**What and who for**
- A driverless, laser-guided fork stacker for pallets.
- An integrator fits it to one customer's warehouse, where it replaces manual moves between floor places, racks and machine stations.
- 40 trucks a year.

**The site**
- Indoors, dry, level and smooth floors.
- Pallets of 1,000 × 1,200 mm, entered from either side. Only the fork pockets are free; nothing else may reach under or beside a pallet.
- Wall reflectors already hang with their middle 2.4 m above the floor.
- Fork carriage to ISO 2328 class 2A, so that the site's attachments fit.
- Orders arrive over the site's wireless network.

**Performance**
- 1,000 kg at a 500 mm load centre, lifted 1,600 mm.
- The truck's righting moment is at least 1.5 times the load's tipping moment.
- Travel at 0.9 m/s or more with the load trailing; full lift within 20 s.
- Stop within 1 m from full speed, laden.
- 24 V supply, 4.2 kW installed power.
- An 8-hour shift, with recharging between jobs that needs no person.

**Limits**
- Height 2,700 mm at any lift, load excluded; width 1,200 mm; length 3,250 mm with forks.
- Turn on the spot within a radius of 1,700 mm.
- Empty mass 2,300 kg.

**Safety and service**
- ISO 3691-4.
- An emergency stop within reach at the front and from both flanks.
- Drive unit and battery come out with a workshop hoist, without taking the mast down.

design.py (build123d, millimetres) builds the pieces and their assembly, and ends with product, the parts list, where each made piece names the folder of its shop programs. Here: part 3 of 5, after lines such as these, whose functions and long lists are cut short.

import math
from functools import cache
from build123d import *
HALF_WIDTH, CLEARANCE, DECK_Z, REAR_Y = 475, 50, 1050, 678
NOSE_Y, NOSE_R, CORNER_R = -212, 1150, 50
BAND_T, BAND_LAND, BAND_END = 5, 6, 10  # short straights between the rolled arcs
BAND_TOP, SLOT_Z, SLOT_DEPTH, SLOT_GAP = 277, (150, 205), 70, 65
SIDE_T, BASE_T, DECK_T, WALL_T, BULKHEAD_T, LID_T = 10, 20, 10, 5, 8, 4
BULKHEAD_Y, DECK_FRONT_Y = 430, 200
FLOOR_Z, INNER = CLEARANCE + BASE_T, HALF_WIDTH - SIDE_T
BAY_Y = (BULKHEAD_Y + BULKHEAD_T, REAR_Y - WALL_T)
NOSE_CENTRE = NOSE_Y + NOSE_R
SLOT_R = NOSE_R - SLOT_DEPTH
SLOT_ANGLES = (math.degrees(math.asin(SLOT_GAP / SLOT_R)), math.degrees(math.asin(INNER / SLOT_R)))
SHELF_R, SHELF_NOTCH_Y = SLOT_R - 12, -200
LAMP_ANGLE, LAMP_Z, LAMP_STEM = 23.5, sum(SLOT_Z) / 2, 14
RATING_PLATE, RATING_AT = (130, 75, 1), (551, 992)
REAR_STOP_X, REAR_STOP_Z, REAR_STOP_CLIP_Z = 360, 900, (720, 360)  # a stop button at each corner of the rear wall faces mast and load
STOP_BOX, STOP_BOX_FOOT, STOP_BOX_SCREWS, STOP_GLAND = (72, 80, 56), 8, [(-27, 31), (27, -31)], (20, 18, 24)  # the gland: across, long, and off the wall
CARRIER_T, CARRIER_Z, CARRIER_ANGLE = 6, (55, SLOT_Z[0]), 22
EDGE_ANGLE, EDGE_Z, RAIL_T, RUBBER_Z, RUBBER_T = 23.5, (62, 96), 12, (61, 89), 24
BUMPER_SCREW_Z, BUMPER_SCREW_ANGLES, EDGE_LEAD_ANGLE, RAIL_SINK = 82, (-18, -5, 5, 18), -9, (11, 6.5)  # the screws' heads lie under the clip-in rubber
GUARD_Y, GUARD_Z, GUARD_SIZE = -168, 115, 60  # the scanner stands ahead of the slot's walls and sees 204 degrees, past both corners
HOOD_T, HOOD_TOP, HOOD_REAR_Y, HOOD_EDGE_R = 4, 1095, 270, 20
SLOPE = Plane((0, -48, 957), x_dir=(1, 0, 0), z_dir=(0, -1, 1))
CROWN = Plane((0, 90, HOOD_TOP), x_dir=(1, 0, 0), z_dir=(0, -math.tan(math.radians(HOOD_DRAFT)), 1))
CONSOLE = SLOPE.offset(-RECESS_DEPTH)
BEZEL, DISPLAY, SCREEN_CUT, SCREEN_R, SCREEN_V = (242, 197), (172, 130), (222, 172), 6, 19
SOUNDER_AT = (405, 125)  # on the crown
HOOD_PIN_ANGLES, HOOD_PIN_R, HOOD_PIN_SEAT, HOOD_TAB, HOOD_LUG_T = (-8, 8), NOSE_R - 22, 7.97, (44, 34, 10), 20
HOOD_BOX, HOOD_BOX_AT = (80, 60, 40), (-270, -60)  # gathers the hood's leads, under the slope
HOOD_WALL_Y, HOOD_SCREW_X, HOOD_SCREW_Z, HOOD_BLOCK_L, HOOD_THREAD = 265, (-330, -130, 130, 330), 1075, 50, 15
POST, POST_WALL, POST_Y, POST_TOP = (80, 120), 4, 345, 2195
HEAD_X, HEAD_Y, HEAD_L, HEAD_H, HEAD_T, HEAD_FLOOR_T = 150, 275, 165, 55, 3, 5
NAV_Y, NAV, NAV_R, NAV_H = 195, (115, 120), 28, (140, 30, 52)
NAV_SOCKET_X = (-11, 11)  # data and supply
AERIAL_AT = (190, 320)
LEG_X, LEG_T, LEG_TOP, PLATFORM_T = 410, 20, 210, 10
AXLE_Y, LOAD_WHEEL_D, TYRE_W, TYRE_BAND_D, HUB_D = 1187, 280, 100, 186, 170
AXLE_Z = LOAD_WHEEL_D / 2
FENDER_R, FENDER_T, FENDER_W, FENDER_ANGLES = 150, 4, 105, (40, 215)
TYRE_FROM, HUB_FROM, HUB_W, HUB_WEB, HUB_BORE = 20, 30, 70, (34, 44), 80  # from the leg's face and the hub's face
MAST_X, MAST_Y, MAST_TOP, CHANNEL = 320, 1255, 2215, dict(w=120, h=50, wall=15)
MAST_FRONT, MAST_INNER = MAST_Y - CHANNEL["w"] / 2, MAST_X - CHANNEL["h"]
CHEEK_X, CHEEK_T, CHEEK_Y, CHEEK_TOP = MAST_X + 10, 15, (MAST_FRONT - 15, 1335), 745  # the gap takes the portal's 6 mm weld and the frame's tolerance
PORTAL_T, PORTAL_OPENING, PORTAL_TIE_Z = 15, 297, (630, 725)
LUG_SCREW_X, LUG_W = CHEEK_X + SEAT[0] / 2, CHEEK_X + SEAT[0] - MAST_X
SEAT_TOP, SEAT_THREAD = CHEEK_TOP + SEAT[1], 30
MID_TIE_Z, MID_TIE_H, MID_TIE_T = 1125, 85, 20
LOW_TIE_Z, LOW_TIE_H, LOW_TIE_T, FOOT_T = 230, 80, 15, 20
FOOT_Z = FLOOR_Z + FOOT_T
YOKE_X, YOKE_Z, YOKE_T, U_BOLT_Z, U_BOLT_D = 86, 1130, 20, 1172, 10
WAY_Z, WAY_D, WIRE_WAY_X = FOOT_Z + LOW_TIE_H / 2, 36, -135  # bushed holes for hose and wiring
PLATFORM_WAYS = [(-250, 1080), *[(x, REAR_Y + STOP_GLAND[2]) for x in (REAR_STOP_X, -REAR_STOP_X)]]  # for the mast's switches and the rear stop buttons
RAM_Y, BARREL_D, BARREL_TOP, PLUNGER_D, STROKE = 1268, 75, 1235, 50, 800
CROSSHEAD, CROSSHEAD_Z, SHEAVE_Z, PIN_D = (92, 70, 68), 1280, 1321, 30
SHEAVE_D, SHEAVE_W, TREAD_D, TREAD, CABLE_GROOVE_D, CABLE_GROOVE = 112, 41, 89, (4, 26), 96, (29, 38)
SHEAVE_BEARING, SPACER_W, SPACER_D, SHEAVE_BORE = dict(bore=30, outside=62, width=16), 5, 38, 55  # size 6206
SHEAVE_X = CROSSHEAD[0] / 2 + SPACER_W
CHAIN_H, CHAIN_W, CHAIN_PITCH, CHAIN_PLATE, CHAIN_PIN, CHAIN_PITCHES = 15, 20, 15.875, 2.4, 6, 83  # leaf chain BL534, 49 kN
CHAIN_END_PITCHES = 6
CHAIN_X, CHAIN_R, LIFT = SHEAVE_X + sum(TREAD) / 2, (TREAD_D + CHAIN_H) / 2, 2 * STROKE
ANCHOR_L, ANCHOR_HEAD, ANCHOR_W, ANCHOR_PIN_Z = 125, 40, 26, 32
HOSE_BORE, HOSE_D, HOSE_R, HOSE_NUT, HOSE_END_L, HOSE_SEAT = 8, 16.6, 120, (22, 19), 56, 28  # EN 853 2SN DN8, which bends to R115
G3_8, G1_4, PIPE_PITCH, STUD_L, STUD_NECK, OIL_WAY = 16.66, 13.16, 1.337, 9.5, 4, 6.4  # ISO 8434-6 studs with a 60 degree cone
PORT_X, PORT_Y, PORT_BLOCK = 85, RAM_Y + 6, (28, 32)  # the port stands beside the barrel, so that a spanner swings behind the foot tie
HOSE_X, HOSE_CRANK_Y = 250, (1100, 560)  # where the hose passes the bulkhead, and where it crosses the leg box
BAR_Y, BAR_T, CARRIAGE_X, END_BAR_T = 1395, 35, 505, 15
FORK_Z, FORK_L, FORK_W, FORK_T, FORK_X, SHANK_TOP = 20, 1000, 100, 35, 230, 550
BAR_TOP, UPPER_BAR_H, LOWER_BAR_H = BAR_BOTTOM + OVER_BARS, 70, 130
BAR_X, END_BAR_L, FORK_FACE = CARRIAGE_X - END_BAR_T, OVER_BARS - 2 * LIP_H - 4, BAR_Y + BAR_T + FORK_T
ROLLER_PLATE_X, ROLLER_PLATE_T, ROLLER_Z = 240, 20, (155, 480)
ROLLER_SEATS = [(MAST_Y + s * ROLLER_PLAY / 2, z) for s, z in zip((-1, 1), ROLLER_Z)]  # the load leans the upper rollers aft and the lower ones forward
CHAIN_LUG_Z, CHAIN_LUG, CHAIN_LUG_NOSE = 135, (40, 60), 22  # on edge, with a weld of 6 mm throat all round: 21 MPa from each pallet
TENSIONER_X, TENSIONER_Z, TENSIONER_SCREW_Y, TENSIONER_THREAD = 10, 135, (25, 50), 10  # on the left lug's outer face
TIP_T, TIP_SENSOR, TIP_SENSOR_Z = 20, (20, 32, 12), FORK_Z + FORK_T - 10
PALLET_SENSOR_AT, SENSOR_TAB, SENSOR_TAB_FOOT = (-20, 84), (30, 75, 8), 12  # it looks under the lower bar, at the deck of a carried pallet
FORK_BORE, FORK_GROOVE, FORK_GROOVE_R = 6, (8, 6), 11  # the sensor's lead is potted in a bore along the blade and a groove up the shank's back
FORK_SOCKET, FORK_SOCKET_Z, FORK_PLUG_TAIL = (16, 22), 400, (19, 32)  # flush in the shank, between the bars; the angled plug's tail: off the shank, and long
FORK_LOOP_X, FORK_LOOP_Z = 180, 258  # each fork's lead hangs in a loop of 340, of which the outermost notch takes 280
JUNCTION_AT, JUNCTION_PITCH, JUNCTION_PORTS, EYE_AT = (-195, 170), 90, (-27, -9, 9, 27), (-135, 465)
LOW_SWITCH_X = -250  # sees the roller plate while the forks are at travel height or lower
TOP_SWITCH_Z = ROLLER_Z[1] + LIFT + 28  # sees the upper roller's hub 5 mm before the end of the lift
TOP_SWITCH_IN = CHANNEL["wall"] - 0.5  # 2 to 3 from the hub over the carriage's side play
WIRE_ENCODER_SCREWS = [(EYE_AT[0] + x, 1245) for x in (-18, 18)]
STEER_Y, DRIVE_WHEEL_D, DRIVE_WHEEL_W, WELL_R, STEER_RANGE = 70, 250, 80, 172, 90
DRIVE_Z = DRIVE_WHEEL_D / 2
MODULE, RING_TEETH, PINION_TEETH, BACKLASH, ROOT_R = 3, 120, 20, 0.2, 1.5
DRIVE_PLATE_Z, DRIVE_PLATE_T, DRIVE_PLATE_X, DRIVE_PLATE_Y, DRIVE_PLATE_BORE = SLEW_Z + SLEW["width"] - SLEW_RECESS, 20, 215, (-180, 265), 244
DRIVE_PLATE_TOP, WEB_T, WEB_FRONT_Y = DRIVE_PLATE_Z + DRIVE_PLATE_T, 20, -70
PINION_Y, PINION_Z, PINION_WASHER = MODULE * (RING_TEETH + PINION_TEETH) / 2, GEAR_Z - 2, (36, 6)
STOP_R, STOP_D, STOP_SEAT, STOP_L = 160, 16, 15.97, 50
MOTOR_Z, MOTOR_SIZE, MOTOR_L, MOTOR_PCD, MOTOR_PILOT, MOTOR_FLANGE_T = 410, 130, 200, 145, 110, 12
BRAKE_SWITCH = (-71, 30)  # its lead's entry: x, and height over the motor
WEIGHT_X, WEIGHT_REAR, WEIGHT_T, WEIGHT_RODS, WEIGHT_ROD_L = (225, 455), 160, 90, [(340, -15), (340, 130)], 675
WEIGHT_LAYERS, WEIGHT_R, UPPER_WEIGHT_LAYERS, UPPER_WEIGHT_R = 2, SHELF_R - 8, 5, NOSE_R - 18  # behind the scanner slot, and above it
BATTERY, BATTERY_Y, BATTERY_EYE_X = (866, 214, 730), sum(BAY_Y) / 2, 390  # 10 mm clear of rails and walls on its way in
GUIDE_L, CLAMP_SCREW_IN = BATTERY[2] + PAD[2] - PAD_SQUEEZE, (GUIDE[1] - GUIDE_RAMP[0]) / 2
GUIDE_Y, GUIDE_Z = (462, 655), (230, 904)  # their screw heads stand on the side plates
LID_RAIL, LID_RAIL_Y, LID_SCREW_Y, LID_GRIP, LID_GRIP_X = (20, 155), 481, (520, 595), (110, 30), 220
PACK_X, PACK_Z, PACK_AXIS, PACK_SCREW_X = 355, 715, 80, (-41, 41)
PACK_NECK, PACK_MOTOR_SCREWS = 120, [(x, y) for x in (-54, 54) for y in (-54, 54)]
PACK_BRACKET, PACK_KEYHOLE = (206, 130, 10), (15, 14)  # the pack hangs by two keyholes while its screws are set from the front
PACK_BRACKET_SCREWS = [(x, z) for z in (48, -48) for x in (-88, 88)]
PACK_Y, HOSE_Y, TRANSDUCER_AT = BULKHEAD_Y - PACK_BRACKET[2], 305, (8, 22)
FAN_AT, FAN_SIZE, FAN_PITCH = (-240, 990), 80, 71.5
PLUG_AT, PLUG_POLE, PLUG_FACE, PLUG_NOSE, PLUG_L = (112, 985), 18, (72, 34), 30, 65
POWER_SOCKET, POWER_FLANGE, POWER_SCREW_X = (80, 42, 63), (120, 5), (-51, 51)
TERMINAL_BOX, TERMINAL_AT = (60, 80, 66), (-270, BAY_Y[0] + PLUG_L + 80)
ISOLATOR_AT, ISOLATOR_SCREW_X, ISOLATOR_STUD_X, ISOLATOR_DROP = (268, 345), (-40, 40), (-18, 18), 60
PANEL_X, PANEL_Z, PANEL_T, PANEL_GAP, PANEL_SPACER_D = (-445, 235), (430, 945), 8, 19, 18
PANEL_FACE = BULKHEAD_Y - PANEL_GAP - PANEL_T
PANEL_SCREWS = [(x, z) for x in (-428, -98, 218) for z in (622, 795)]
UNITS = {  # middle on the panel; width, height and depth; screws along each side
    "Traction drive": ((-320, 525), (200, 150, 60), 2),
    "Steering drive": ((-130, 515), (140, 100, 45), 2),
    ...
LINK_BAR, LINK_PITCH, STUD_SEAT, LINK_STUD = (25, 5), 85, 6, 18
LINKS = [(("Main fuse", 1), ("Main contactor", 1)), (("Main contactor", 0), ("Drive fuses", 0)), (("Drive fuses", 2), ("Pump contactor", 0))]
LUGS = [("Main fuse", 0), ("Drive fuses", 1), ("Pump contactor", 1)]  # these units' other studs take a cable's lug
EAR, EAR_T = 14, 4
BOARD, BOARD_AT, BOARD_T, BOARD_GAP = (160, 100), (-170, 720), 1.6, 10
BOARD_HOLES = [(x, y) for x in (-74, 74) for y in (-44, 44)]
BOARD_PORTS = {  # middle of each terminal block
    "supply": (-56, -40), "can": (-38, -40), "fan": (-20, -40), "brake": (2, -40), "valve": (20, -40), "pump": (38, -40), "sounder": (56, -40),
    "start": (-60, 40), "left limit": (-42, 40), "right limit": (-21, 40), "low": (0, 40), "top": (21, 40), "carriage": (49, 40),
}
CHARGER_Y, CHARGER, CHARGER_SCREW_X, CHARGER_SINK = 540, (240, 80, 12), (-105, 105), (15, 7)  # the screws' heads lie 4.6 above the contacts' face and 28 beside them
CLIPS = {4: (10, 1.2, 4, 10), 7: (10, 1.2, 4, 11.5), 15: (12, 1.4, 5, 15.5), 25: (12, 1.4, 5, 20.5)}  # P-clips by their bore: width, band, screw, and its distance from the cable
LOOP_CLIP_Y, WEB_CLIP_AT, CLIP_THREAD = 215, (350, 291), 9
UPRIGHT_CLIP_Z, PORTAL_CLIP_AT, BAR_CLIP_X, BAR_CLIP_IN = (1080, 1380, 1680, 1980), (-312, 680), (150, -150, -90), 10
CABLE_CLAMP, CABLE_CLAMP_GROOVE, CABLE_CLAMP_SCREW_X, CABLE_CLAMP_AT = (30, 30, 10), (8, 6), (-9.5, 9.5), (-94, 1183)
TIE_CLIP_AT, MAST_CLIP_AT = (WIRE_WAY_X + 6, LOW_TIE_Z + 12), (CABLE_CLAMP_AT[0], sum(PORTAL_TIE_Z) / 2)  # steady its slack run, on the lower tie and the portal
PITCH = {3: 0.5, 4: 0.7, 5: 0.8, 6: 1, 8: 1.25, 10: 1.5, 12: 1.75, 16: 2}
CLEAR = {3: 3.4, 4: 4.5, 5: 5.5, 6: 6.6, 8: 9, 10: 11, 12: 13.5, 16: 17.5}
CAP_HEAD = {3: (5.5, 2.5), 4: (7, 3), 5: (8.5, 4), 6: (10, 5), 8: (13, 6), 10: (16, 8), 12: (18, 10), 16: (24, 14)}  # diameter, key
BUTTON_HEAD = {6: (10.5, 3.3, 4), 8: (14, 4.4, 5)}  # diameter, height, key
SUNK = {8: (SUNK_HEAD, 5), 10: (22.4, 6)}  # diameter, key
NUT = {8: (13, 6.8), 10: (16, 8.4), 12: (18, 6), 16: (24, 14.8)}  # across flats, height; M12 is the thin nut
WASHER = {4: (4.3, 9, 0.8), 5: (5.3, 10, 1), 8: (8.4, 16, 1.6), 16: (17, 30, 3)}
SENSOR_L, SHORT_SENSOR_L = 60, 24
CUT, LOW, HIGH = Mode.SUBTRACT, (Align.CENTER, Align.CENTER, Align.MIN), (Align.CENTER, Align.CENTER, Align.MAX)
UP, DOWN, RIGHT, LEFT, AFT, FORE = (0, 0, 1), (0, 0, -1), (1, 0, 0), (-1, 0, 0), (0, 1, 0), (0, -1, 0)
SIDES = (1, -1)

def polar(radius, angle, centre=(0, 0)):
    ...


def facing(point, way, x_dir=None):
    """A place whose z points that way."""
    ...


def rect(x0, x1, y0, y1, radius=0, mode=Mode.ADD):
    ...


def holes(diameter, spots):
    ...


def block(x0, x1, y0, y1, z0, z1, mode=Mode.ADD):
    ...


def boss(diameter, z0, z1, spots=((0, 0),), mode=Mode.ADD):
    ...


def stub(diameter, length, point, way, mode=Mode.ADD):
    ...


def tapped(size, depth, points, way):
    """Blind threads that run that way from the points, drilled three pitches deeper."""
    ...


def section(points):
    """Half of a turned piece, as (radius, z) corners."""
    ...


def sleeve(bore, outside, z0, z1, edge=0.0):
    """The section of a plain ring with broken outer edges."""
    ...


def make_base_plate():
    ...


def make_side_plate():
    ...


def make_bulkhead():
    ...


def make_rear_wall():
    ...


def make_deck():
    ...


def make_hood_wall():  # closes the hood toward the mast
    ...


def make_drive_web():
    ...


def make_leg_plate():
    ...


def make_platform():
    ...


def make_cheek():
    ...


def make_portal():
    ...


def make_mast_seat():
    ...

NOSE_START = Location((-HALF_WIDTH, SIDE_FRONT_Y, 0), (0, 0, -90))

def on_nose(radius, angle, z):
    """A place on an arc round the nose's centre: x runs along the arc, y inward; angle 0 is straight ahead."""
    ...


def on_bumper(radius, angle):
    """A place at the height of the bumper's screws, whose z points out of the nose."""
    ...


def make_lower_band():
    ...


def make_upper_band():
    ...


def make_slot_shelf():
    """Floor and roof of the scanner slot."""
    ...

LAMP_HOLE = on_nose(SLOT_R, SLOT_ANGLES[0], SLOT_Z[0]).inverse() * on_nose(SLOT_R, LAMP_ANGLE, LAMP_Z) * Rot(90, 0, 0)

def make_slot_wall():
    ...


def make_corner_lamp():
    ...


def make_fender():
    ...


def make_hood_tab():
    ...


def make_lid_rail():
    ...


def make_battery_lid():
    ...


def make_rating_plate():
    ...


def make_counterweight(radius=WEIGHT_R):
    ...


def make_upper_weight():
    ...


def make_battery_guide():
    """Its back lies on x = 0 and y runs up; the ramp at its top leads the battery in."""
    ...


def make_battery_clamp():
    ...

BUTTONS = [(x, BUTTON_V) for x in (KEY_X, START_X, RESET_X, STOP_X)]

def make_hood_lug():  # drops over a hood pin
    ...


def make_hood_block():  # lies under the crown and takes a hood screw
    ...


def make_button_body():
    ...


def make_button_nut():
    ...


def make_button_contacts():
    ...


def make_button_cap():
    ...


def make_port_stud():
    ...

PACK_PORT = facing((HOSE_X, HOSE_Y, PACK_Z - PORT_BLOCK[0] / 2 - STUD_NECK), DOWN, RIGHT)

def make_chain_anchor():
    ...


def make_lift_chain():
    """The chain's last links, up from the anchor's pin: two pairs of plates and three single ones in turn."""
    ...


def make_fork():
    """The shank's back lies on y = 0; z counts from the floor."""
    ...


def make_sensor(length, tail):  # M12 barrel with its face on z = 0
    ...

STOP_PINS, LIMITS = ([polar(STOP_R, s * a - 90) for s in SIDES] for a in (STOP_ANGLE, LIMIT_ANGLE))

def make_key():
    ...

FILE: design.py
def make_charging_plate():
    with BuildPart() as plate:
        Box(*CHARGER, align=HIGH)
        chamfer(plate.edges().group_by(Axis.Z)[0].filter_by(Axis.X), 7)  # ramps for the floor's sprung contacts
        for s in SIDES:
            block(s * 42 - 28, s * 42 + 28, -32, 32, -CHARGER[2] - 2, -CHARGER[2])  # contact
        block(-8, 8, -20, 20, -CHARGER[2] - 2, -CHARGER[2])  # pilot contact
        chamfer(plate.edges().group_by(Axis.Z)[0].filter_by(Axis.X), 1.5)
        with Locations(*[facing((x, 0, -CHARGER[2]), DOWN) for x in CHARGER_SCREW_X]):
            CounterBoreHole(CLEAR[8] / 2, CHARGER_SINK[0] / 2, CHARGER_SINK[1])
    return plate.part


def make_pack_manifold():
    """The power pack's origin lies on its bracket, between its screws."""
    x, y, half = HOSE_X - PACK_X, HOSE_Y - PACK_Y, PORT_BLOCK[0] / 2
    with BuildPart() as manifold:
        block(-65, 65, -2 * PACK_AXIS + 10, 0, -35, 35)
        block(x - half, -65, y - half, y + half, -half, half)  # elbow of the pressure port
        add(Pos(-PACK_X, -PACK_Y, -PACK_Z) * PACK_PORT * make_port_stud())
        boss(HOSE_BORE, -half, 0, [(x, y)], CUT)
        stub(HOSE_BORE, 60, (x - HOSE_BORE / 2, y, 0), RIGHT, CUT)
        stub(36, 60, (-25, -2 * PACK_AXIS + 10, 0), FORE)  # lowering valve
        stub(22, 30, (35, -2 * PACK_AXIS + 10, 0), FORE)  # relief valve
        stub(G1_4, 14, (TRANSDUCER_AT[0], -2 * PACK_AXIS + 10, TRANSDUCER_AT[1]), AFT, CUT)  # gauge port, behind the check valve
        boss(PACK_NECK, -50, -35, [(0, -PACK_AXIS)])
        tapped(10, 20, [(x, 0, 0) for x in PACK_SCREW_X], FORE)
        tapped(6, 14, [(x, y - PACK_AXIS, 35) for x, y in PACK_MOTOR_SCREWS], DOWN)
    return manifold.part


def make_pack_bracket():
    """Sketched in (x, z); the pack stands on its upper face, and its screws are sunk in from below."""
    with BuildPart() as plate:
        with BuildSketch():
            RectangleRounded(*PACK_BRACKET[:2], 8)
            holes(CLEAR[8], PACK_BRACKET_SCREWS[2:])
            for x, z in PACK_BRACKET_SCREWS[:2]:
                holes(PACK_KEYHOLE[0], [(x, z - PACK_KEYHOLE[1])])
                with Locations((x, z - PACK_KEYHOLE[1] / 2)):
                    SlotCenterToCenter(PACK_KEYHOLE[1], CLEAR[8], rotation=90, mode=CUT)
        extrude(amount=PACK_BRACKET[2])
        with Locations(*[facing((x, 0, 0), DOWN) for x in PACK_SCREW_X]):
            CounterSinkHole(CLEAR[10] / 2, SUNK[10][0] / 2, counter_sink_angle=90)
    return plate.part


def make_pressure_transducer():
    with BuildPart() as transducer:
        with BuildSketch():
            RegularPolygon(19 / 2, 6, major_radius=False)
        extrude(amount=8)
        boss(19, 8, 42)
        boss(12, 42, 54)
        boss(G1_4, -12, 0)
    return transducer.part


def make_pack_motor():
    with BuildPart() as motor:
        boss(125, 35, 225)
        fillet(motor.edges().group_by(Axis.Z)[-1], 12)
        block(-64, 64, -64, 64, 35, 45)
        boss(CLEAR[6], 35, 45, PACK_MOTOR_SCREWS, CUT)
        for x in (-22, 22):
            stub(10, 26, (x, -52, 190), FORE)
    return motor.part


def make_pack_tank():
    with BuildPart() as tank:
        boss(150, -285, -35)
        fillet(tank.edges().group_by(Axis.Z)[0], 20)
        stub(34, 45, (0, -60, -75), (0, -1, 0.4))  # filler and breather
        boss(142, -265, -50, mode=CUT)
        boss(PACK_NECK, -50, -35, mode=CUT)
    return tank.part


def fan_screws(centre=(0, 0)):
    return [(centre[0] + a * FAN_PITCH / 2, centre[1] + b * FAN_PITCH / 2) for a in SIDES for b in SIDES]


def make_fan():
    with BuildPart() as fan:
        with BuildSketch():
            RectangleRounded(FAN_SIZE, FAN_SIZE, 4)
            holes(FAN_SIZE - 4, [(0, 0)])
            holes(CLEAR[4], fan_screws())
        extrude(amount=25)
        boss(34, 0, 23)
        with PolarLocations(0, 2, 45, 180):
            Box(FAN_SIZE - 2, 4, 3, align=LOW)
        with Locations((0, 0, 14)), PolarLocations(26, 7):
            Box(21, 20, 1.2, rotation=(40, 0, 0))
    return fan.part


def unit_screws(name, centre=(0, 0)):
    _, (w, h, _), count = UNITS[name]
    return [(centre[0] + s * (w - EAR) / 2, centre[1] + y) for s in SIDES for y in ((0,) if count == 1 else (10 - h / 2, h / 2 - 10))]


def make_unit(name, studs=(), sockets=(), fins=0, stud_l=STUD_SEAT):
    """A case on its flange, with terminal studs and sockets on its front."""
    w, h, depth = UNITS[name][1]
    with BuildPart() as unit:
        with BuildSketch():
            RectangleRounded(w, h, 3)
            holes(CLEAR[5], unit_screws(name))
        extrude(amount=EAR_T)
        with BuildSketch():
            RectangleRounded(w - 2 * EAR, h, 3)
        extrude(amount=depth - 10)
        if studs:
            boss(16, depth - 10, depth - STUD_SEAT, studs)
            boss(8, depth - STUD_SEAT, depth - STUD_SEAT + stud_l, studs)
        for x, y in sockets:
            block(x - 12, x + 12, y - 7, y + 7, depth - 10, depth)
        if fins:
            with Locations((0, h / 4, depth - 10)), GridLocations(10, 0, fins, 1):
                Box(2.5, h / 2 - 10, 10, align=LOW)
    return unit.part


UNIT_FRONTS = {
    "Traction drive": dict(studs=[(x, 55) for x in (-64, -32, 0, 32, 64)], sockets=[(x, -40) for x in (-60, -20, 20, 60)]),
    "Steering drive": dict(studs=[(-40, 32), (-15, 32)], sockets=[(35, 30), *[(x, -25) for x in (-36, 0, 36)]]),
    "Converter": dict(sockets=[(45, -25), (15, -25)], fins=11),
    "Charge contactor": dict(studs=[(0, 38), (0, -38)], sockets=[(0, 0)]),
    "Minus bar": dict(studs=[(x, 0) for x in (-54, -27, 0, 27, 54)]),
    "Safety relay": dict(sockets=[(x, y) for y in (36, 12, -36, -12) for x in (-56, -28, 0, 28, 56)]),
    "Drive fuses": dict(studs=[(0, 40), (-20, -38), (20, -38)], stud_l=LINK_STUD),
    "Pump contactor": dict(studs=[(-15, -28), (15, 28)], sockets=[(-12, 20)], stud_l=LINK_STUD),
    "Console socket": dict(sockets=[(0, -10), (-30, 10), (30, 10)]),
    "Steering fuse": dict(studs=[(-15, 0), (15, 0)]),
    "Computer": dict(sockets=[(x, -40) for x in (-70, -42, -14, 14, 42, 70)], fins=15),
    "Radio": dict(sockets=[(-22, -20), (22, 20)]),
    "Precharge unit": dict(studs=[(18, -20), (18, 0)], sockets=[(-10, 22)]),
    "Main contactor": dict(studs=[(-22, -35), (22, -35)], sockets=[(0, 37)], stud_l=LINK_STUD),
    "Main fuse": dict(studs=[(0, 42), (0, -42)], sockets=[(0, 0)], stud_l=LINK_STUD),
}


def make_copper_link():
    """Its first hole lies at the origin."""
    width, thickness = LINK_BAR
    with BuildPart() as bar:
        with BuildSketch():
            rect(-width / 2, LINK_PITCH + width / 2, -width / 2, width / 2)
            holes(CLEAR[8], [(0, 0), (LINK_PITCH, 0)])
        extrude(amount=thickness)
    return bar.part

def make_control_panel():
    with BuildPart() as panel:
        with BuildSketch():
            rect(*PANEL_X, *PANEL_Z, 10)
            holes(CLEAR[8], PANEL_SCREWS)
            holes(5, [p for name in UNITS for p in unit_screws(name, UNITS[name][0])])
            holes(3, [(BOARD_AT[0] + x, BOARD_AT[1] + y) for x, y in BOARD_HOLES])
        extrude(amount=PANEL_T)
    return panel.part


def make_panel_spacer():
    with BuildPart() as spacer:
        revolve(sleeve(CLEAR[8], PANEL_SPACER_D, 0, PANEL_GAP), Axis.Z)
    return spacer.part


def make_interface_board():
    with BuildPart() as board:
        with BuildSketch():
            Rectangle(*BOARD)
            holes(3.2, BOARD_HOLES)
        extrude(amount=BOARD_T)
    return board.part


def make_board_standoff():
    with BuildPart() as standoff:
        with BuildSketch():
            RegularPolygon(5.5 / 2, 6, major_radius=False)
        extrude(amount=BOARD_GAP)
        boss(3, -6, 0)
        boss(3, BOARD_GAP - 6, BOARD_GAP, mode=CUT)
    return standoff.part


def make_bush(length, width, depth, wall=2, lip=4):
    """A rubber lining, 0.2 oversize all round, for a round or oblong cable way; its lip bears on z = 0."""
    with BuildPart() as bush:
        for grow, z0, z1, mode in ((lip, 0, 2, Mode.ADD), (0.2, -depth, 0, Mode.ADD), (-wall, -depth, 2, CUT)):
            with BuildSketch(Plane.XY.offset(z0)):
                SlotOverall(length + 2 * grow, width + 2 * grow) if length > width else Circle(width / 2 + grow)
            extrude(amount=z1 - z0, mode=mode)
    return bush.part


def make_p_clip(bore):
    """It lies on z = 0; the cable runs along y, and the screw stands at +x."""
    width, band, screw, reach = CLIPS[bore]
    loop, bend, end = (bore + band) / 2, 1 + band / 2, reach + width / 2
    axis, leg = loop + band / 2, 1.5 * band + 0.2
    fall = math.degrees(math.asin((axis - leg - bend) / (loop + bend)))
    root = polar(loop + bend, fall)[0]
    with BuildPart() as clip:
        with BuildLine(Plane.XZ) as path:
            Line((end, band / 2), (0, band / 2))
            CenterArc((0, axis), loop, -90, -270 - fall)
            CenterArc((root, leg + bend), bend, 180 - fall, 90 + fall)
            Line((root, leg), (end, leg))
        with BuildSketch(Plane((end, 0, band / 2), x_dir=AFT, z_dir=LEFT)):
            Rectangle(width, band)
        sweep(path=path.line)
        boss(WASHER[screw][0], 0, 3 * band, [(reach, 0)], CUT)
        fillet(clip.edges().filter_by(Axis.Z).group_by(Axis.X)[-1], 0.4 * width)
    return clip.part


# ======== Standard fasteners

def key_socket(across, top, depth):
    with BuildSketch(Plane.XY.offset(top - depth)) as socket:
        RegularPolygon(across / 2, 6, major_radius=False)
    return socket.sketch


@cache
def make_cap_screw(size, length):
    with BuildPart() as screw:
        boss(CAP_HEAD[size][0], 0, size)
        chamfer(screw.edges().group_by(Axis.Z)[-1], size / 10)
        boss(size, -length, 0)
        extrude(key_socket(CAP_HEAD[size][1], size, size / 2), size, mode=CUT)
    return screw.part


@cache
def make_button_screw(size, length):
    across, height, key = BUTTON_HEAD[size]
    with BuildPart() as screw:
        boss(across, 0, height)
        fillet(screw.edges().group_by(Axis.Z)[-1], 0.8 * height)
        boss(size, -length, 0)
        extrude(key_socket(key, height, 0.6 * height), height, mode=CUT)
    return screw.part


@cache
def make_sunk_screw(size, length):
    head, key = SUNK[size]
    with BuildPart() as screw:
        revolve(section([(0, -length), (size / 2, -length), (size / 2, (size - head) / 2), (head / 2, 0), (0, 0)]), Axis.Z)
        extrude(key_socket(key, 0, 3), size, mode=CUT)
    return screw.part


@cache
def make_set_screw(size, length):
    with BuildPart() as screw:
        boss(size, -length, 0)
        extrude(key_socket(size / 2, 0, size / 2), size, mode=CUT)
    return screw.part


@cache
def make_nut(size):
    with BuildPart() as nut:
        with BuildSketch():
            RegularPolygon(NUT[size][0] / 2, 6, major_radius=False)
            holes(size, [(0, 0)])
        extrude(amount=NUT[size][1])
    return nut.part


@cache
def make_lock_nut(size):
    flats, height = NUT[size]
    with BuildPart() as nut:
        add(make_nut(size))
        revolve(section([(size / 2, height), (0.47 * flats, height), (0.4 * flats, height + 0.3 * size), (size / 2, height + 0.3 * size)]), Axis.Z)
    return nut.part


@cache
def make_washer(size):
    bore, outside, thickness = WASHER[size]
    with BuildPart() as washer:
        revolve(sleeve(bore, outside, 0, thickness), Axis.Z)
    return washer.part


def make_pin(diameter, z0, z1):
    """A dowel or a threaded rod."""
    with BuildPart() as pin:
        boss(diameter, z0, z1)
        chamfer(pin.edges().filter_by(GeomType.CIRCLE), 0.6)
    return pin.part


# ======== Places

def level(z, x=0, y=0, turn=0):
    return Location((x, y, z), (0, 0, turn))


def lengthwise(x):
    """For a plate sketched in (y, z), whose thickness runs from x to the right."""
    return Plane.YZ.offset(x).location


def both_sides(x, thickness):
    return [lengthwise(x), lengthwise(-x - thickness)]


def across(y, z=0):
    """For a plate sketched in (x, z), whose thickness runs from y forward."""
    return Pos(0, 0, z) * Plane.XZ.offset(-y).location


def on_panel(x, z, out=0):
    return facing((x, PANEL_FACE - out, z), FORE, RIGHT)


FLIP = Rot(180, 0, 0)
SLOT_WALLS = [on_nose(SLOT_R, SLOT_ANGLES[0], SLOT_Z[0]), on_nose(SLOT_R, -SLOT_ANGLES[0], SLOT_Z[1]) * Rot(0, 180, 0)]
AXLES = [facing((s * LEG_X, AXLE_Y, AXLE_Z), (s, 0, 0), AFT) for s in SIDES]
WHEEL_BEARINGS = [axle * place for axle in AXLES for place in (Pos(0, 0, HUB_FROM + HUB_WEB[0]) * FLIP, Pos(0, 0, HUB_FROM + HUB_WEB[1]))]
SHEAVES = [facing((s * SHEAVE_X, RAM_Y, SHEAVE_Z), (s, 0, 0)) for s in SIDES]
SHEAVE_BEARINGS = [sheave * Pos(0, 0, z) for sheave in SHEAVES for z in (0, SHEAVE_BEARING["width"] + SPACER_W)]
ROLLER_POINTS = [(s * (ROLLER_PLATE_X + ROLLER_PLATE_T), y, z) for s in SIDES for y, z in ROLLER_SEATS]
ROLLERS = [facing(p, (math.copysign(1, p[0]), 0, 0), AFT) for p in ROLLER_POINTS]
ANCHOR_SEATS = [(s * CHAIN_X, RAM_Y + way * CHAIN_R, z, t) for way, z, t in ((-1, YOKE_Z, YOKE_T), (1, CHAIN_LUG_Z, CHAIN_LUG[1])) for s in SIDES]
CHAIN_LEGS = (CHAIN_END_PITCHES * CHAIN_PITCH, (CHAIN_PITCHES - CHAIN_END_PITCHES) * CHAIN_PITCH - math.pi * CHAIN_R)  # below the sheave: the fixed leg and the carriage's
CHAIN_ENDS = [(x, y, SHEAVE_Z - CHAIN_LEGS[y > RAM_Y]) for x, y, _, _ in ANCHOR_SEATS]
ANCHOR_PINS = [facing((x + way * ANCHOR_W / 2, y, z), (way, 0, 0), AFT) for (x, y, z), way in zip(CHAIN_ENDS, (*SIDES, *SIDES[::-1]))]
TENSIONER = level(CHAIN_LUG_Z + CHAIN_LUG[1] / 2, -CHAIN_X - CHAIN_LUG[0] / 2, RAM_Y + CHAIN_R)
STEER = level(0, 0, STEER_Y)
DRIVE_AXLE = STEER * facing((0, 0, DRIVE_Z), RIGHT, AFT)
MOTOR = STEER * level(MOTOR_Z)
PINION = STEER * level(PINION_Z, 0, PINION_Y, 180 / PINION_TEETH)
GEARHEAD = STEER * level(DRIVE_PLATE_TOP, 0, PINION_Y)
EDGE = level(0, 0, NOSE_CENTRE, -90 - EDGE_ANGLE)
SCREEN = CONSOLE.location * Pos(0, SCREEN_V)
SCREEN_CLAMPS = [SCREEN * Rot(0, 0, a) * level(-HOOD_T, (SCREEN_CUT[0] - 1) / 2) for a in (0, 180)]
KEY_SWITCH, START, RESET, STOP = (CONSOLE.location * Pos(*spot) for spot in BUTTONS)
BEHIND = Pos(0, 0, -HOOD_T)
SOUNDER = CROWN.location * Pos(*SOUNDER_AT)
NAV_Z = POST_TOP + HEAD_FLOOR_T
PACK = level(PACK_Z, PACK_X, PACK_Y)
TRANSDUCER = PACK * facing((TRANSDUCER_AT[0], 10 - 2 * PACK_AXIS, TRANSDUCER_AT[1]), FORE, RIGHT)
ISOLATOR = level(DECK_Z - DECK_T, *ISOLATOR_AT)
HOOD_BOX_PLACE = SLOPE.location * level(-HOOD_T, *HOOD_BOX_AT) * FLIP
FAN = facing((FAN_AT[0], BULKHEAD_Y, FAN_AT[1]), FORE, RIGHT)
JUNCTION = facing((JUNCTION_AT[0], BAR_Y, JUNCTION_AT[1]), FORE, RIGHT)
WIRE_ENCODER = level(FOOT_Z, EYE_AT[0], WIRE_ENCODER_SCREWS[0][1])
PLUG = facing((PLUG_AT[0], BAY_Y[0], PLUG_AT[1]), AFT, LEFT)
REAR_STOPS = [facing((s * REAR_STOP_X, REAR_Y, REAR_STOP_Z), AFT, LEFT) for s in SIDES]
FORK_SOCKETS = [facing((s * FORK_X, BAR_Y + BAR_T, FORK_SOCKET_Z), FORE, RIGHT) for s in SIDES]
TIP_SENSOR_Y = FORK_FACE + FORK_L - 2 - TIP_SENSOR[1] / 2
WEIGHT_TOP = FLOOR_Z + (WEIGHT_LAYERS + UPPER_WEIGHT_LAYERS) * WEIGHT_T
WEIGHTS = [level(z) if s > 0 else level(z + WEIGHT_T) * Rot(0, 180, 0) for z in range(FLOOR_Z, WEIGHT_TOP, WEIGHT_T) for s in SIDES]
RODS = [(s * x, y) for s in SIDES for x, y in WEIGHT_RODS]
GUIDES = [(s, s * (INNER - CLAMP_SCREW_IN), y) for s in SIDES for y in GUIDE_Y]
LOOP_CLIP = facing((0, LOOP_CLIP_Y, DECK_Z - DECK_T), DOWN, RIGHT)
WEB_CLIP = facing((WEB_T - DRIVE_PLATE_X, *WEB_CLIP_AT), RIGHT, AFT)
CABLE_ANCHOR = facing((CABLE_CLAMP_AT[0], MAST_FRONT, CABLE_CLAMP_AT[1]), AFT, LEFT)
MAST_CLIPS = [facing((x, y, z), AFT, LEFT) for (x, z), y in ((TIE_CLIP_AT, MAST_FRONT + LOW_TIE_T), (MAST_CLIP_AT, MAST_FRONT))]
LEAD_CLIPS = [*[facing((-MAST_X, MAST_Y, z), LEFT, AFT) for z in UPRIGHT_CLIP_Z], facing((PORTAL_CLIP_AT[0], CHEEK_Y[0], PORTAL_CLIP_AT[1]), FORE, RIGHT),
              *[facing((x, BAR_Y + BAR_CLIP_IN, BAR_TOP - UPPER_BAR_H), DOWN, AFT) for x in BAR_CLIP_X],
              *[facing((s * REAR_STOP_X, REAR_Y, z), AFT, (-s, 0, 0)) for s in SIDES for z in REAR_STOP_CLIP_Z]]
CLIP_SEATS = [place * level(2 * CLIPS[bore][1] + 0.2, CLIPS[bore][3]) for bore, place in ((25, LOOP_CLIP), (15, WEB_CLIP), *[(4, p) for p in LEAD_CLIPS], *[(7, p) for p in MAST_CLIPS])]
# Inductive switches, each as its face and the distance to its lock nut: two for the steering, two for the lift
SWITCHES = [*[(STEER * level(DRIVE_PLATE_Z - 1, *spot), DRIVE_PLATE_T + 1) for spot in LIMITS],
            (facing((LOW_SWITCH_X, MAST_FRONT + LOW_TIE_T + 2, LOW_TIE_Z + LOW_TIE_H / 2), FORE), LOW_TIE_T + 2),
            (facing((TOP_SWITCH_IN - MAST_X, MAST_Y, TOP_SWITCH_Z), LEFT), TOP_SWITCH_IN)]
PALLET_SENSOR = (facing((PALLET_SENSOR_AT[0], BAR_Y - 1, PALLET_SENSOR_AT[1]), FORE), SENSOR_TAB[2] - 1)


# ======== Cables

def spot(place, x=0, y=0, z=0):
    return tuple((place * Pos(x, y, z)).position)


def terminal(name, kind, number, proud=0):
    (x, z), size, _ = UNITS[name]
    u, v = UNIT_FRONTS[name][kind][number]
    return x + u, PANEL_FACE - size[2] - proud, z + v


def stud(name, number):
    return terminal(name, "studs", number, UNIT_FRONTS[name].get("stud_l", STUD_SEAT) - STUD_SEAT)


def link_place(first, second):
    """On the first stud's seat, with x toward the second."""
    a, b = (Vector(terminal(name, "studs", number, -STUD_SEAT)) for name, number in (first, second))
    return facing(a, FORE, b - a)


LINK_PLACES = [link_place(*ends) for ends in LINKS]
LINK_SEATS = [place * level(LINK_BAR[1], x) for place in LINK_PLACES for x in (0, LINK_PITCH)]
LUG_SEATS = [facing(terminal(name, "studs", number, -STUD_SEAT), FORE, RIGHT) for name, number in LUGS]


def socket(name, number):
    return terminal(name, "sockets", number)


def port(name):
    return BOARD_AT[0] + BOARD_PORTS[name][0], PANEL_FACE - BOARD_GAP - BOARD_T, BOARD_AT[1] + BOARD_PORTS[name][1] + 2.5


def in_clip(place, bore, offset=(0, 0)):
    """Where a cable lies in a P-clip, that far from its middle."""
    return spot(place, offset[0], 0, bore / 2 + CLIPS[bore][1] + offset[1])


def out(point, y):
    """From a terminal straight out to the layer at y."""
    return [point, (point[0], y, point[2])]


def into(point, y):
    return out(point, y)[::-1]


def cable(d, finish, *corners):
    """A cable through its corners, each rounded to 3.5 diameters. A body's name among them holds for the corners that follow."""
    body, points = "frame", []
    for corner in corners:
        if isinstance(corner, str):
            body = corner
        else:
            points.append((body, Vector(corner)))
    ways = [(b - a).normalized() for (_, a), (_, b) in zip(points, points[1:])]
    through = [(*points[0], ways[0])]
    for (body, point), before, after in zip(points[1:], ways, ways[1:]):
        lead = 3.5 * d * math.tan(math.radians(before.get_angle(after)) / 2)
        through += [(body, point - before * lead, before), (body, point + after * lead, after)] if lead > 1 else [(body, point, after)]
    through.append((*points[-1], ways[-1]))
    return {"d": d, "finish": finish, "through": [[body, [round(v, 2) for v in point], [round(v, 4) for v in way]] for body, point, way in through]}


def link(d, finish, a, b, y):
    return cable(d, finish, *out(a, y), *into(b, y))


def over_sheave(x):
    return [["ram", [x, *polar(CHAIN_R, a, (RAM_Y, SHEAVE_Z))], [0, *polar(1, a - 90)]] for a in range(180, -1, -45)]


def chain(x):
    fixed, moving = (z + (CHAIN_END_PITCHES - 0.5) * CHAIN_PITCH for _, _, z in CHAIN_ENDS[::2])
    return {"d": CHAIN_H, "finish": "blackened steel", "through": [["frame", [x, RAM_Y - CHAIN_R, fixed], UP], *over_sheave(x), ["carriage", [x, RAM_Y + CHAIN_R, moving], DOWN]]}


def to_legs(start, y, x, offset):
    """From a terminal down behind the drive plate, through the clip on the web, and on to the bulkhead's slot."""
    cx, cy, _ = in_clip(WEB_CLIP, 15, offset)
    above_drives = [(cx + 8 * offset[1] - 30, y, 640)] if start[2] > 640 else []
    return [*out(start, y), *above_drives, (cx + 2 * offset[1], cy + 2 * offset[0] - 25, 450), (cx, cy, 415), (cx, cy, 255), (x, cy, 190), (x, cy, WAY_Z)]


def to_motor(start, y, lane, offset, x, *end):
    """From a terminal up through the clip under the deck, and in a free loop down to the drive motor."""
    cx, _, cz = in_clip(LOOP_CLIP, 25, offset)
    return [*out(start, y), (lane, y, 930), (cx, 290 + 2 * offset[1], cz), (cx, 130 + offset[1], cz), (x, STEER_Y + 20 + offset[1], 870), "steer", *end]


def from_nose(x, z):
    """Up behind the scanner slot, over the drive plate's edge and aft beside the weights."""
    side = math.copysign(WEIGHT_X[0] - 12, x)
    return [(x, -100, 240), (x, -122, 330), (x, -122, z), (side, 0, z), (side, WEIGHT_REAR + 25, z)]


def to_hood_box(place, depth, behind, v):
    """From behind a console part to the side of the hood box."""
    start, side = SLOPE.to_local_coords(Vector(spot(place, z=-depth))), HOOD_BOX_AT[0] + HOOD_BOX[0] / 2
    corners = [start, start - (0, 0, behind), (side + 75, v, start.Z - behind), (side + 30, v, -HOOD_T - 20), (side, v, -HOOD_T - 20)]
    return [tuple(SLOPE.from_local_coords(Vector(corner))) for corner in corners]


def hood_lead():
    """A coiled lead, long enough for the hood to stand on the floor."""
    gland, radius, pitch, quarters, end = spot(HOOD_BOX_PLACE, z=HOOD_BOX[2] + 16), 40, 26, 23, socket("Console socket", 0)
    y, z = gland[1] + 36, end[2] - radius
    coil = [["frame", [round(v, 2) for v in (gland[0] + polar(radius, 90 * k)[0] - radius, y + pitch * k / 4, z - polar(radius, 90 * k)[1])],
             [round(v, 4) for v in Vector(-polar(radius, 90 * k)[1], pitch / math.tau, -polar(radius, 90 * k)[0]).normalized()]] for k in range(quarters + 1)]
    lead = cable(12, GREY, gland, (gland[0], y, gland[2] - 36), coil[0][1])
    return {**lead, "through": lead["through"][:-1] + coil + cable(12, GREY, coil[-1][1], *into(end, coil[-1][1][1] + 10))["through"][1:]}


def carriage_cable():
    """Up the mast to the clamp on the middle tie, and over the left sheave to the tensioner."""
    x, clamp, (low, high) = -SHEAVE_X - sum(CABLE_GROOVE) / 2, spot(TENSIONER, -TENSIONER_X, 0, TENSIONER_Z), (in_clip(place, 7) for place in MAST_CLIPS)
    fixed = spot(CABLE_ANCHOR, 0, CABLE_CLAMP[1] / 2 + 2, CABLE_CLAMP_GROOVE[1] / 2)
    up = cable(7, BLACK, *to_legs(socket("Safety relay", 13), 210, low[0], (0, 3.8)), (low[0], MAST_FRONT + 29, WAY_Z), (low[0], MAST_FRONT + 29, 175), (*low[:2], LOW_TIE_Z - 10),
               (*low[:2], LOW_TIE_Z + LOW_TIE_H + 20), (*high[:2], PORTAL_TIE_Z[0] - 20), (*high[:2], MID_TIE_Z + 20), (*fixed[:2], fixed[2] - CABLE_CLAMP[1] - 8), fixed)
    return {**up, "through": [*up["through"], *over_sheave(x), ["carriage", list(clamp), DOWN]]}


def tip_lead(side):
    """In the fork, from the sensor to the socket in its shank."""
    x, back, deep = side * FORK_X, BAR_Y + BAR_T + FORK_GROOVE[1] / 2, BAR_Y + BAR_T + FORK_SOCKET[1] - 6
    return cable(4, BLACK, "carriage", (x, TIP_SENSOR_Y - TIP_SENSOR[1] / 2, TIP_SENSOR_Z), (x, back, TIP_SENSOR_Z), (x, back, FORK_SOCKET_Z - 68), (x, deep, FORK_SOCKET_Z - 23), (x, deep, FORK_SOCKET_Z - FORK_SOCKET[0] / 2))


def fork_lead(side, place, *start):
    """From the junction box up to the clips under the upper bar, and in a hanging loop to the fork's plug."""
    (_, y, z), tail = in_clip(LEAD_CLIPS[5], 4), spot(place, 0, -FORK_PLUG_TAIL[1], FORK_PLUG_TAIL[0])
    rise = sum(BAR_CLIP_X[1:]) / 2 + 5 * side
    return cable(4, BLACK, "carriage", *start, (rise, y, FORK_LOOP_Z + 12), (rise, y, z), (side * FORK_LOOP_X, y, z), (side * FORK_LOOP_X, y, FORK_LOOP_Z), (*tail[:2], FORK_LOOP_Z), tail)


def rear_stop_lead(side, place, *start):
    """Under the battery, up through the platform, and up the rear wall to the button's gland."""
    x, y, z = spot(place, 0, -STOP_BOX[1] / 2 - STOP_GLAND[1], STOP_GLAND[2])
    wall, over_hose = in_clip(LEAD_CLIPS[-1], 4)[1], WAY_Z + 30
    return cable(4, BLACK, *start, (start[-1][0], BATTERY_Y, WAY_Z), (start[-1][0], BATTERY_Y + 60, over_hose), (start[-1][0] + 60 * side, y, over_hose), (x, y, over_hose), (x, y, LEG_TOP + 30), (x, wall, LEG_TOP + 90), (x, wall, z - 80), (x, y, z - 20), (x, y, z))


def battery_lead(d, finish, x, z=0):
    """From the battery's poles along its top and round into the plug; the bend gives as the plug is pulled."""
    end, y = spot(PLUG, -x, z, PLUG_L), TERMINAL_AT[1] + x
    return cable(d, finish, (TERMINAL_AT[0] + TERMINAL_BOX[0] / 2, y, end[2]), (end[0], y, end[2]), end)


RED, BLACK, GREY, ORANGE_LEAD = "red rubber", "black rubber", "grey rubber", "orange rubber"

def harness():
    tails = [spot(place, z=length) for (place, _), length in zip(SWITCHES, (SENSOR_L, SENSOR_L, SENSOR_L, SHORT_SENSOR_L))]
    box_y, box_top = STEER_Y + MOTOR_SIZE / 2 + 14, MOTOR_Z + 190
    pump = [spot(PACK, x, -PACK_AXIS - 78, 190) for x in (-22, 22)]
    valve, transducer = spot(PACK, -25, -2 * PACK_AXIS - 50), spot(TRANSDUCER, z=54)
    minus, plus, pilot, data = (spot(PLUG, -x, z, -POWER_SOCKET[2]) for x, z in ((-PLUG_POLE, 0), (PLUG_POLE, 0), (4, -13), (-4, -13)))
    isolator = [spot(ISOLATOR, x, 0, -ISOLATOR_DROP) for x in ISOLATOR_STUD_X]
    gearmotor, wire_encoder = spot(GEARHEAD, -44, 0, 175), spot(WIRE_ENCODER, -40, 45, 46)
    edge = [spot(on_bumper(r, EDGE_LEAD_ANGLE)) for r in (NOSE_R + CARRIER_T, SHELF_R - 16)]
    junction = [spot(JUNCTION, 0, y, 28) for y in JUNCTION_PORTS]
    pallet, sounder, clamp = spot(PALLET_SENSOR[0], z=SENSOR_L), spot(SOUNDER, z=-26), spot(TENSIONER, -TENSIONER_X - 8, 0, TENSIONER_Z - 10)
    wire_x, wire_y, wire_z = spot(WIRE_ENCODER, 0, 105, 100)
    safety, held = lambda number: socket("Safety relay", number), [in_clip(place, 4) for place in LEAD_CLIPS]
    mast_way = PLATFORM_WAYS[0]
    return [
        # Lift chains and draw wire
        *[chain(s * CHAIN_X) for s in SIDES],
        cable(1, "stainless steel", (wire_x, wire_y, wire_z), "carriage", (wire_x, wire_y, EYE_AT[1] - 9.5)),
        # Battery, isolator, main fuse and contactor
        battery_lead(16, RED, PLUG_POLE),
        battery_lead(16, BLACK, -PLUG_POLE),
        battery_lead(6, GREY, 0, -13),
        link(16, RED, plus, isolator[0], 225),
        link(16, RED, isolator[1], stud("Main fuse", 0), 205),
        link(16, BLACK, minus, stud("Minus bar", 4), 240),
        link(4, RED, stud("Main contactor", 1), stud("Precharge unit", 1), 300),
        link(4, RED, stud("Precharge unit", 0), stud("Main contactor", 0), 315),
        cable(5, GREY, *out(data, 357), (60, 357, 960), (-220, 357, 960), (-280, 325, 960), *into(socket("Computer", 4), 325)),
        # Charging
        cable(11, RED, (20, CHARGER_Y, CLEARANCE), (20, CHARGER_Y, 116), (22, 385, 116), (22, 385, 200), (180, 348, 330), stud("Charge contactor", 1)),
        link(11, RED, stud("Charge contactor", 0), stud("Main fuse", 1), 225),
        cable(11, BLACK, (-20, CHARGER_Y, CLEARANCE), (-20, CHARGER_Y, 116), (-24, 346, 116), (-24, 346, 520), *into(stud("Minus bar", 1), 325)),
        cable(4, GREY, (0, CHARGER_Y, CLEARANCE), (0, CHARGER_Y, 140), (0, 362, 140), (0, 362, 230), (140, 345, 360), (140, 345, 440), *into(socket("Charge contactor", 0), 330)),
        cable(4, GREY, *out(pilot, 310), (150, 310, 760), (150, 310, 560), *into(socket("Charge contactor", 0), 310)),
        # Traction
        link(11, RED, stud("Drive fuses", 1), stud("Traction drive", 0), 245),
        link(11, BLACK, stud("Minus bar", 0), stud("Traction drive", 1), 250),
        *[cable(10, ORANGE_LEAD, *to_motor(stud("Traction drive", 2 + k), y, lane, polar(5.9, a), x, (x, box_y, 740), (x, box_y, box_top)))
          for k, (y, lane, a, x) in enumerate(((255, -230, 210, -16), (200, -45, 90, 0), (270, -50, -30, 16)))],
        cable(6, GREY, *to_motor(socket("Traction drive", 3), 285, -5, polar(9.3, 150), -30, (0, STEER_Y, 760), (0, STEER_Y, MOTOR_Z + MOTOR_L + 83))),
        cable(5, GREY, *to_motor(safety(4), 300, -30, polar(9.3, 30), 30, (45, STEER_Y, 760), (45, STEER_Y, MOTOR_Z + MOTOR_L + 48))),
        cable(4, GREY, *to_motor(safety(19), 285, -300, polar(9.3, 270), -45, (BRAKE_SWITCH[0], STEER_Y, 760), (BRAKE_SWITCH[0], STEER_Y, MOTOR_Z + MOTOR_L + BRAKE_SWITCH[1]))),
        # Steering
        link(5, RED, stud("Main contactor", 0), stud("Steering fuse", 1), 305),
        link(5, RED, stud("Steering fuse", 0), stud("Steering drive", 0), 280),
        link(5, BLACK, stud("Minus bar", 0), stud("Steering drive", 1), 340),
        cable(8, ORANGE_LEAD, *out(socket("Steering drive", 0), 325), (-95, gearmotor[1], gearmotor[2]), gearmotor),
        *[cable(4, BLACK, tail, (tail[0], tail[1], 480), (tail[0], 200, 660), *into(port(name), y)) for tail, name, y in zip(tails, ("right limit", "left limit"), (335, 325))],
        # Power pack
        link(11, RED, stud("Pump contactor", 1), pump[0], 220),
        link(11, BLACK, stud("Minus bar", 3), pump[1], 200),
        link(5, GREY, safety(8), valve, 190),
        link(4, GREY, safety(16), transducer, 180),
        link(4, GREY, safety(3), socket("Pump contactor", 0), 295),
        # Hood
        *[cable(d, finish, *to_hood_box(place, depth, behind, HOOD_BOX_AT[1] + v)) for d, finish, place, depth, behind, v in (
            (4, RED, KEY_SWITCH * Pos(0, -14), 47, 16, -24), (4, RED, KEY_SWITCH * Pos(0, 14), 47, 16, 12), (4, GREY, START, 47, 24, -15),
            (4, GREY, RESET, 47, 32, -6), (6, GREY, STOP, 47, 42, 3), (6, GREY, SCREEN * Pos(-20, 0), 48, 24, 22))],
        cable(4, GREY, sounder, (sounder[0], sounder[1], DECK_Z + 6), (sounder[0], 165, DECK_Z + 6), (340, 95, DECK_Z + 20), (HOOD_BOX_AT[0], 95, DECK_Z + 20), spot(HOOD_BOX_PLACE, 0, -HOOD_BOX[1], 20), spot(HOOD_BOX_PLACE, 0, -HOOD_BOX[1] / 2, 20)),
        hood_lead(),
        link(6, GREY, socket("Console socket", 1), safety(2), 300),
        link(6, GREY, socket("Console socket", 1), socket("Computer", 2), 320),
        link(4, GREY, socket("Console socket", 1), port("start"), 340),
        link(4, GREY, socket("Console socket", 2), port("sounder"), 345),
        # Logic supply through the key switch
        link(4, RED, socket("Main fuse", 0), socket("Console socket", 2), 325),
        link(4, RED, socket("Console socket", 2), socket("Converter", 0), 345),
        link(4, BLACK, stud("Minus bar", 2), socket("Converter", 0), 345),
        *[link(5, GREY, socket("Converter", 1), end, y) for end, y in ((port("supply"), 335), (socket("Computer", 0), 235), (safety(10), 230))],
        link(3, GREY, port("fan"), spot(FAN, 0, -39, 25), 360),
        # Safety circuit
        cable(4, BLACK, *edge, *from_nose(round(edge[1][0]), 480), *into(safety(6), 205)),
        cable(5, BLACK, (0, GUARD_Y, GUARD_Z - 12), (0, GUARD_Y, 84), (-150, -100, 84), *from_nose(-150, 500), *into(safety(5), 230)),
        rear_stop_lead(1, REAR_STOPS[0], *to_legs(safety(18), 295, -118, (5.1, 2))),
        rear_stop_lead(-1, REAR_STOPS[1], *to_legs(safety(17), 285, -162, (-5.1, 2))),
        link(6, GREY, safety(11), socket("Traction drive", 0), 250),
        link(6, GREY, safety(12), socket("Steering drive", 1), 275),
        link(5, GREY, safety(1), socket("Precharge unit", 0), 305),
        link(5, GREY, socket("Precharge unit", 0), socket("Main contactor", 0), 325),
        *[link(4, GREY, port(name), safety(number), y) for name, number, y in (("brake", 9, 285), ("valve", 9, 295), ("pump", 9, 305), ("low", 14, 290), ("carriage", 13, 300))],
        # CAN bus, lamps, radio and navigation scanner
        link(5, GREY, port("can"), safety(0), 305),
        link(5, GREY, safety(0), socket("Computer", 1), 305),
        link(5, GREY, socket("Computer", 1), socket("Traction drive", 1), 260),
        link(5, GREY, socket("Traction drive", 2), socket("Steering drive", 2), 280),
        link(5, GREY, socket("Computer", 5), socket("Radio", 0), 325),
        *[cable(3, GREY, *[spot(on_nose(r, s * a, LAMP_Z)) for r, a in ((SLOT_R - LAMP_STEM + 3, LAMP_ANGLE - 0.2), *[(SLOT_R - 12, a) for a in (21, 17, 13)])],
                (s * 180, -100, LAMP_Z), *from_nose(s * 180, 460), *into(port("sounder"), y)) for s, y in zip(SIDES, (285, 325))],
        cable(4, BLACK, (*AERIAL_AT, DECK_Z - 26), (*AERIAL_AT, 960), *into(socket("Radio", 1), 335)),
        *[cable(7, BLACK, (x, NAV_Y + NAV[1] / 2 - 6, NAV_Z + 28), (x, POST_Y, NAV_Z + 28), (x, POST_Y, 985), (end[0], y, 935), *into(end, y))
          for x, end, y in zip(NAV_SOCKET_X, (socket("Computer", 3), socket("Converter", 1)), (315, 290))],
        # Mast and carriage
        cable(5, BLACK, *to_legs(socket("Steering drive", 3), 330, WIRE_WAY_X - 8, (0, -4.7)), (WIRE_WAY_X - 8, MAST_FRONT + 30, WAY_Z), (wire_encoder[0], MAST_FRONT + 60, wire_encoder[2]), wire_encoder),
        cable(4, BLACK, *to_legs(safety(14), 305, -155, (5, -2.2)), (-155, 950, WAY_Z), (*mast_way, WAY_Z), (*mast_way, tails[2][2]), tails[2]),
        cable(4, BLACK, *to_legs(port("top"), 290, -169, (-5, -2.2)), (-169, 945, WAY_Z), (mast_way[0] - 7, mast_way[1], WAY_Z), (mast_way[0] - 7, mast_way[1], LEG_TOP + 20),
              (*held[4][:2], LEG_TOP + 20), (*held[4][:2], 870), (-MAST_X - 8, MAST_FRONT - 8, 920), (*held[0][:2], 1020), (*held[0][:2], TOP_SWITCH_Z - 90),
              (tails[3][0] - 18, MAST_Y, TOP_SWITCH_Z - 40), (tails[3][0] - 18, MAST_Y, TOP_SWITCH_Z), tails[3]),
        carriage_cable(),
        cable(7, BLACK, "carriage", clamp, (clamp[0] - 45, clamp[1] + 60, clamp[2]), (junction[3][0], junction[3][1] + 13, clamp[2]), (junction[3][0], junction[3][1] - 30, 250), *into(junction[3], junction[3][1] - 30)),
        *[tip_lead(s) for s in SIDES],
        fork_lead(1, FORK_SOCKETS[0], *out(junction[1], BAR_Y - 48), (-168, BAR_Y - 44, 175), (-150, BAR_Y - 10, 215)),
        fork_lead(-1, FORK_SOCKETS[1], *out(junction[2], BAR_Y - 48), (-172, BAR_Y - 44, 197), (-158, BAR_Y - 10, 232)),
        cable(4, BLACK, "carriage", *out(pallet, pallet[1] - 15), (pallet[0], pallet[1] - 15, 125), (pallet[0], BAR_Y - 18, 125), (-165, BAR_Y - 18, 125), (-170, BAR_Y - 48, 128), *into(junction[0], BAR_Y - 48)),
    ]


# ======== Entries of the parts list

ORANGE, BLUE = "#ee3b17 paint", "#101d5e paint"
S235, S355 = "mild steel S235", "structural steel S355"


def made(material, finish, *names, **more):
    return {name: {"folder": name.lower().replace(" ", "_").replace("-", "_"), "material": material, "finish": finish, **more} for name in names}


def bought(name, material, finish, grams, threads=()):
    return {"bought": name, "material": material, "finish": finish, "grams": grams, **({"threads": list(threads)} if threads else {})}


def thread(d, start, way, length, male=False, pitch=None):
    return {"male": male, "d": d, "pitch": pitch or PITCH[d], "from": list(start), "to": list(Vector(start) + Vector(way) * length)}


def button(name, prefix):
    """The parts that all 22 mm operators have."""
    return {f"{prefix} body": bought(name, "pa6", "black plastic", 14, [thread(22, (0, 0, -16), UP, 16, True, 1.5)]),
            f"{prefix} nut": bought(name, "pa6", "grey plastic", 4, [thread(22, (0, 0, -6), UP, 6, False, 1.5)]),
            f"{prefix} contacts": bought(name, "pa6", "grey plastic", 28)}


def of(name, *numbers):
    return [f"{name}-{n}" for n in numbers]


def put(copies, way=None, travel=60):
    """A step of the assembly: the copies come from that way, or along a path of moves."""
    step = {"put": [copies] if isinstance(copies, str) else copies}
    if isinstance(way, list):
        return {**step, "path": [list(move) for move in way]}
    return {**step, "from": list(way), "travel": travel} if way else step


def group(name, *steps):
    return {"group": name, "steps": list(steps)}


def welds(*pairs):
    return [[a, b, "weld"] for a, others in pairs for b in others]


def way_of(place):
    return tuple(round(v, 5) for v in place.z_axis.direction)


if __name__ == "__main__":
    side_plate, leg_plate, drive_web, cheek, mast_seat, fender = make_side_plate(), make_leg_plate(), make_drive_web(), make_cheek(), make_mast_seat(), make_fender()
    slot_shelf, slot_wall, hood_tab, hood_lug, hood_block, lid_rail = make_slot_shelf(), make_slot_wall(), make_hood_tab(), make_hood_lug(), make_hood_block(), make_lid_rail()
    counterweight, upper_weight, battery_guide, battery_clamp, panel_spacer = make_counterweight(), make_upper_weight(), make_battery_guide(), make_battery_clamp(), make_panel_spacer()
    button_body, button_nut, button_contacts, button_cap, sensor, key = make_button_body(), make_button_nut(), make_button_contacts(), make_button_cap(), make_sensor(SENSOR_L, 10), make_key()
    stop_pin, fork, anchor, lift_chain, lead_clip = make_pin(STOP_D, 0, STOP_L), make_fork(), make_chain_anchor(), make_lift_chain(), make_p_clip(4)
    unit = lambda name: on_panel(*UNITS[name][0]) * make_unit(name, **UNIT_FRONTS[name])
    assembly = Compound(children=[
        level(CLEARANCE) * make_base_plate(),  # Base plate-1
        *[p * side_plate for p in both_sides(INNER, SIDE_T)],  # Side plate
        across(BAY_Y[0]) * make_bulkhead(),  # Bulkhead-1
        across(REAR_Y) * make_rear_wall(),  # Rear wall-1
        level(DECK_Z - DECK_T) * make_deck(),  # Deck-1
        across(HOOD_WALL_Y) * make_hood_wall(),  # Hood wall-1
        *[p * drive_web for p in both_sides(DRIVE_PLATE_X - WEB_T, WEB_T)],  # Drive web
        *[p * leg_plate for p in both_sides(LEG_X - LEG_T, LEG_T)],  # Leg plate
        level(LEG_TOP - PLATFORM_T) * make_platform(),  # Platform-1
        *[p * cheek for p in (lengthwise(CHEEK_X), lengthwise(-CHEEK_X) * Pos(sum(CHEEK_Y)) * Rot(0, 180, 0))],  # Cheek
        across(MAST_FRONT) * make_portal(),  # Portal-1
        *[level(SEAT_TOP, s * LUG_SCREW_X, CHEEK_Y[0]) * mast_seat for s in SIDES],  # Mast seat
        *[p * level(0, *polar(FENDER_R, FENDER_ANGLES[0], (AXLE_Y, AXLE_Z)), FENDER_ANGLES[0] + 90) * fender for p in both_sides(LEG_X, FENDER_W)],  # Fender
        level(CLEARANCE) * NOSE_START * make_lower_band(),  # Lower band-1
        level(SLOT_Z[1]) * NOSE_START * make_upper_band(),  # Upper band-1
        *[level(z) * slot_shelf for z in (SLOT_Z[0] - BAND_T, SLOT_Z[1])],  # Slot shelf
        *[p * slot_wall for p in SLOT_WALLS],  # Slot wall
        *[p * LAMP_HOLE * make_corner_lamp() for p in SLOT_WALLS],  # Corner lamp
        *[on_nose(HOOD_PIN_R, a, BAND_TOP - HOOD_TAB[2]) * hood_tab for a in HOOD_PIN_ANGLES],  # Hood tab
        *[on_nose(HOOD_PIN_R, a, BAND_TOP - HOOD_TAB[2]) * make_pin(8, 0, 28) for a in HOOD_PIN_ANGLES],  # Hood pin
        *[level(DECK_Z - LID_T, s * (INNER - LID_RAIL[0] / 2), LID_RAIL_Y) * lid_rail for s in SIDES],  # Lid rail
        level(DECK_Z - LID_T) * make_battery_lid(),  # Battery lid-1
        *[level(DECK_Z, s * (INNER - LID_RAIL[0] / 2), y) * make_button_screw(6, 16) for s in SIDES for y in LID_SCREW_Y],  # Lid screw
        lengthwise(HALF_WIDTH) * Pos(*RATING_AT) * make_rating_plate(),  # Rating plate-1
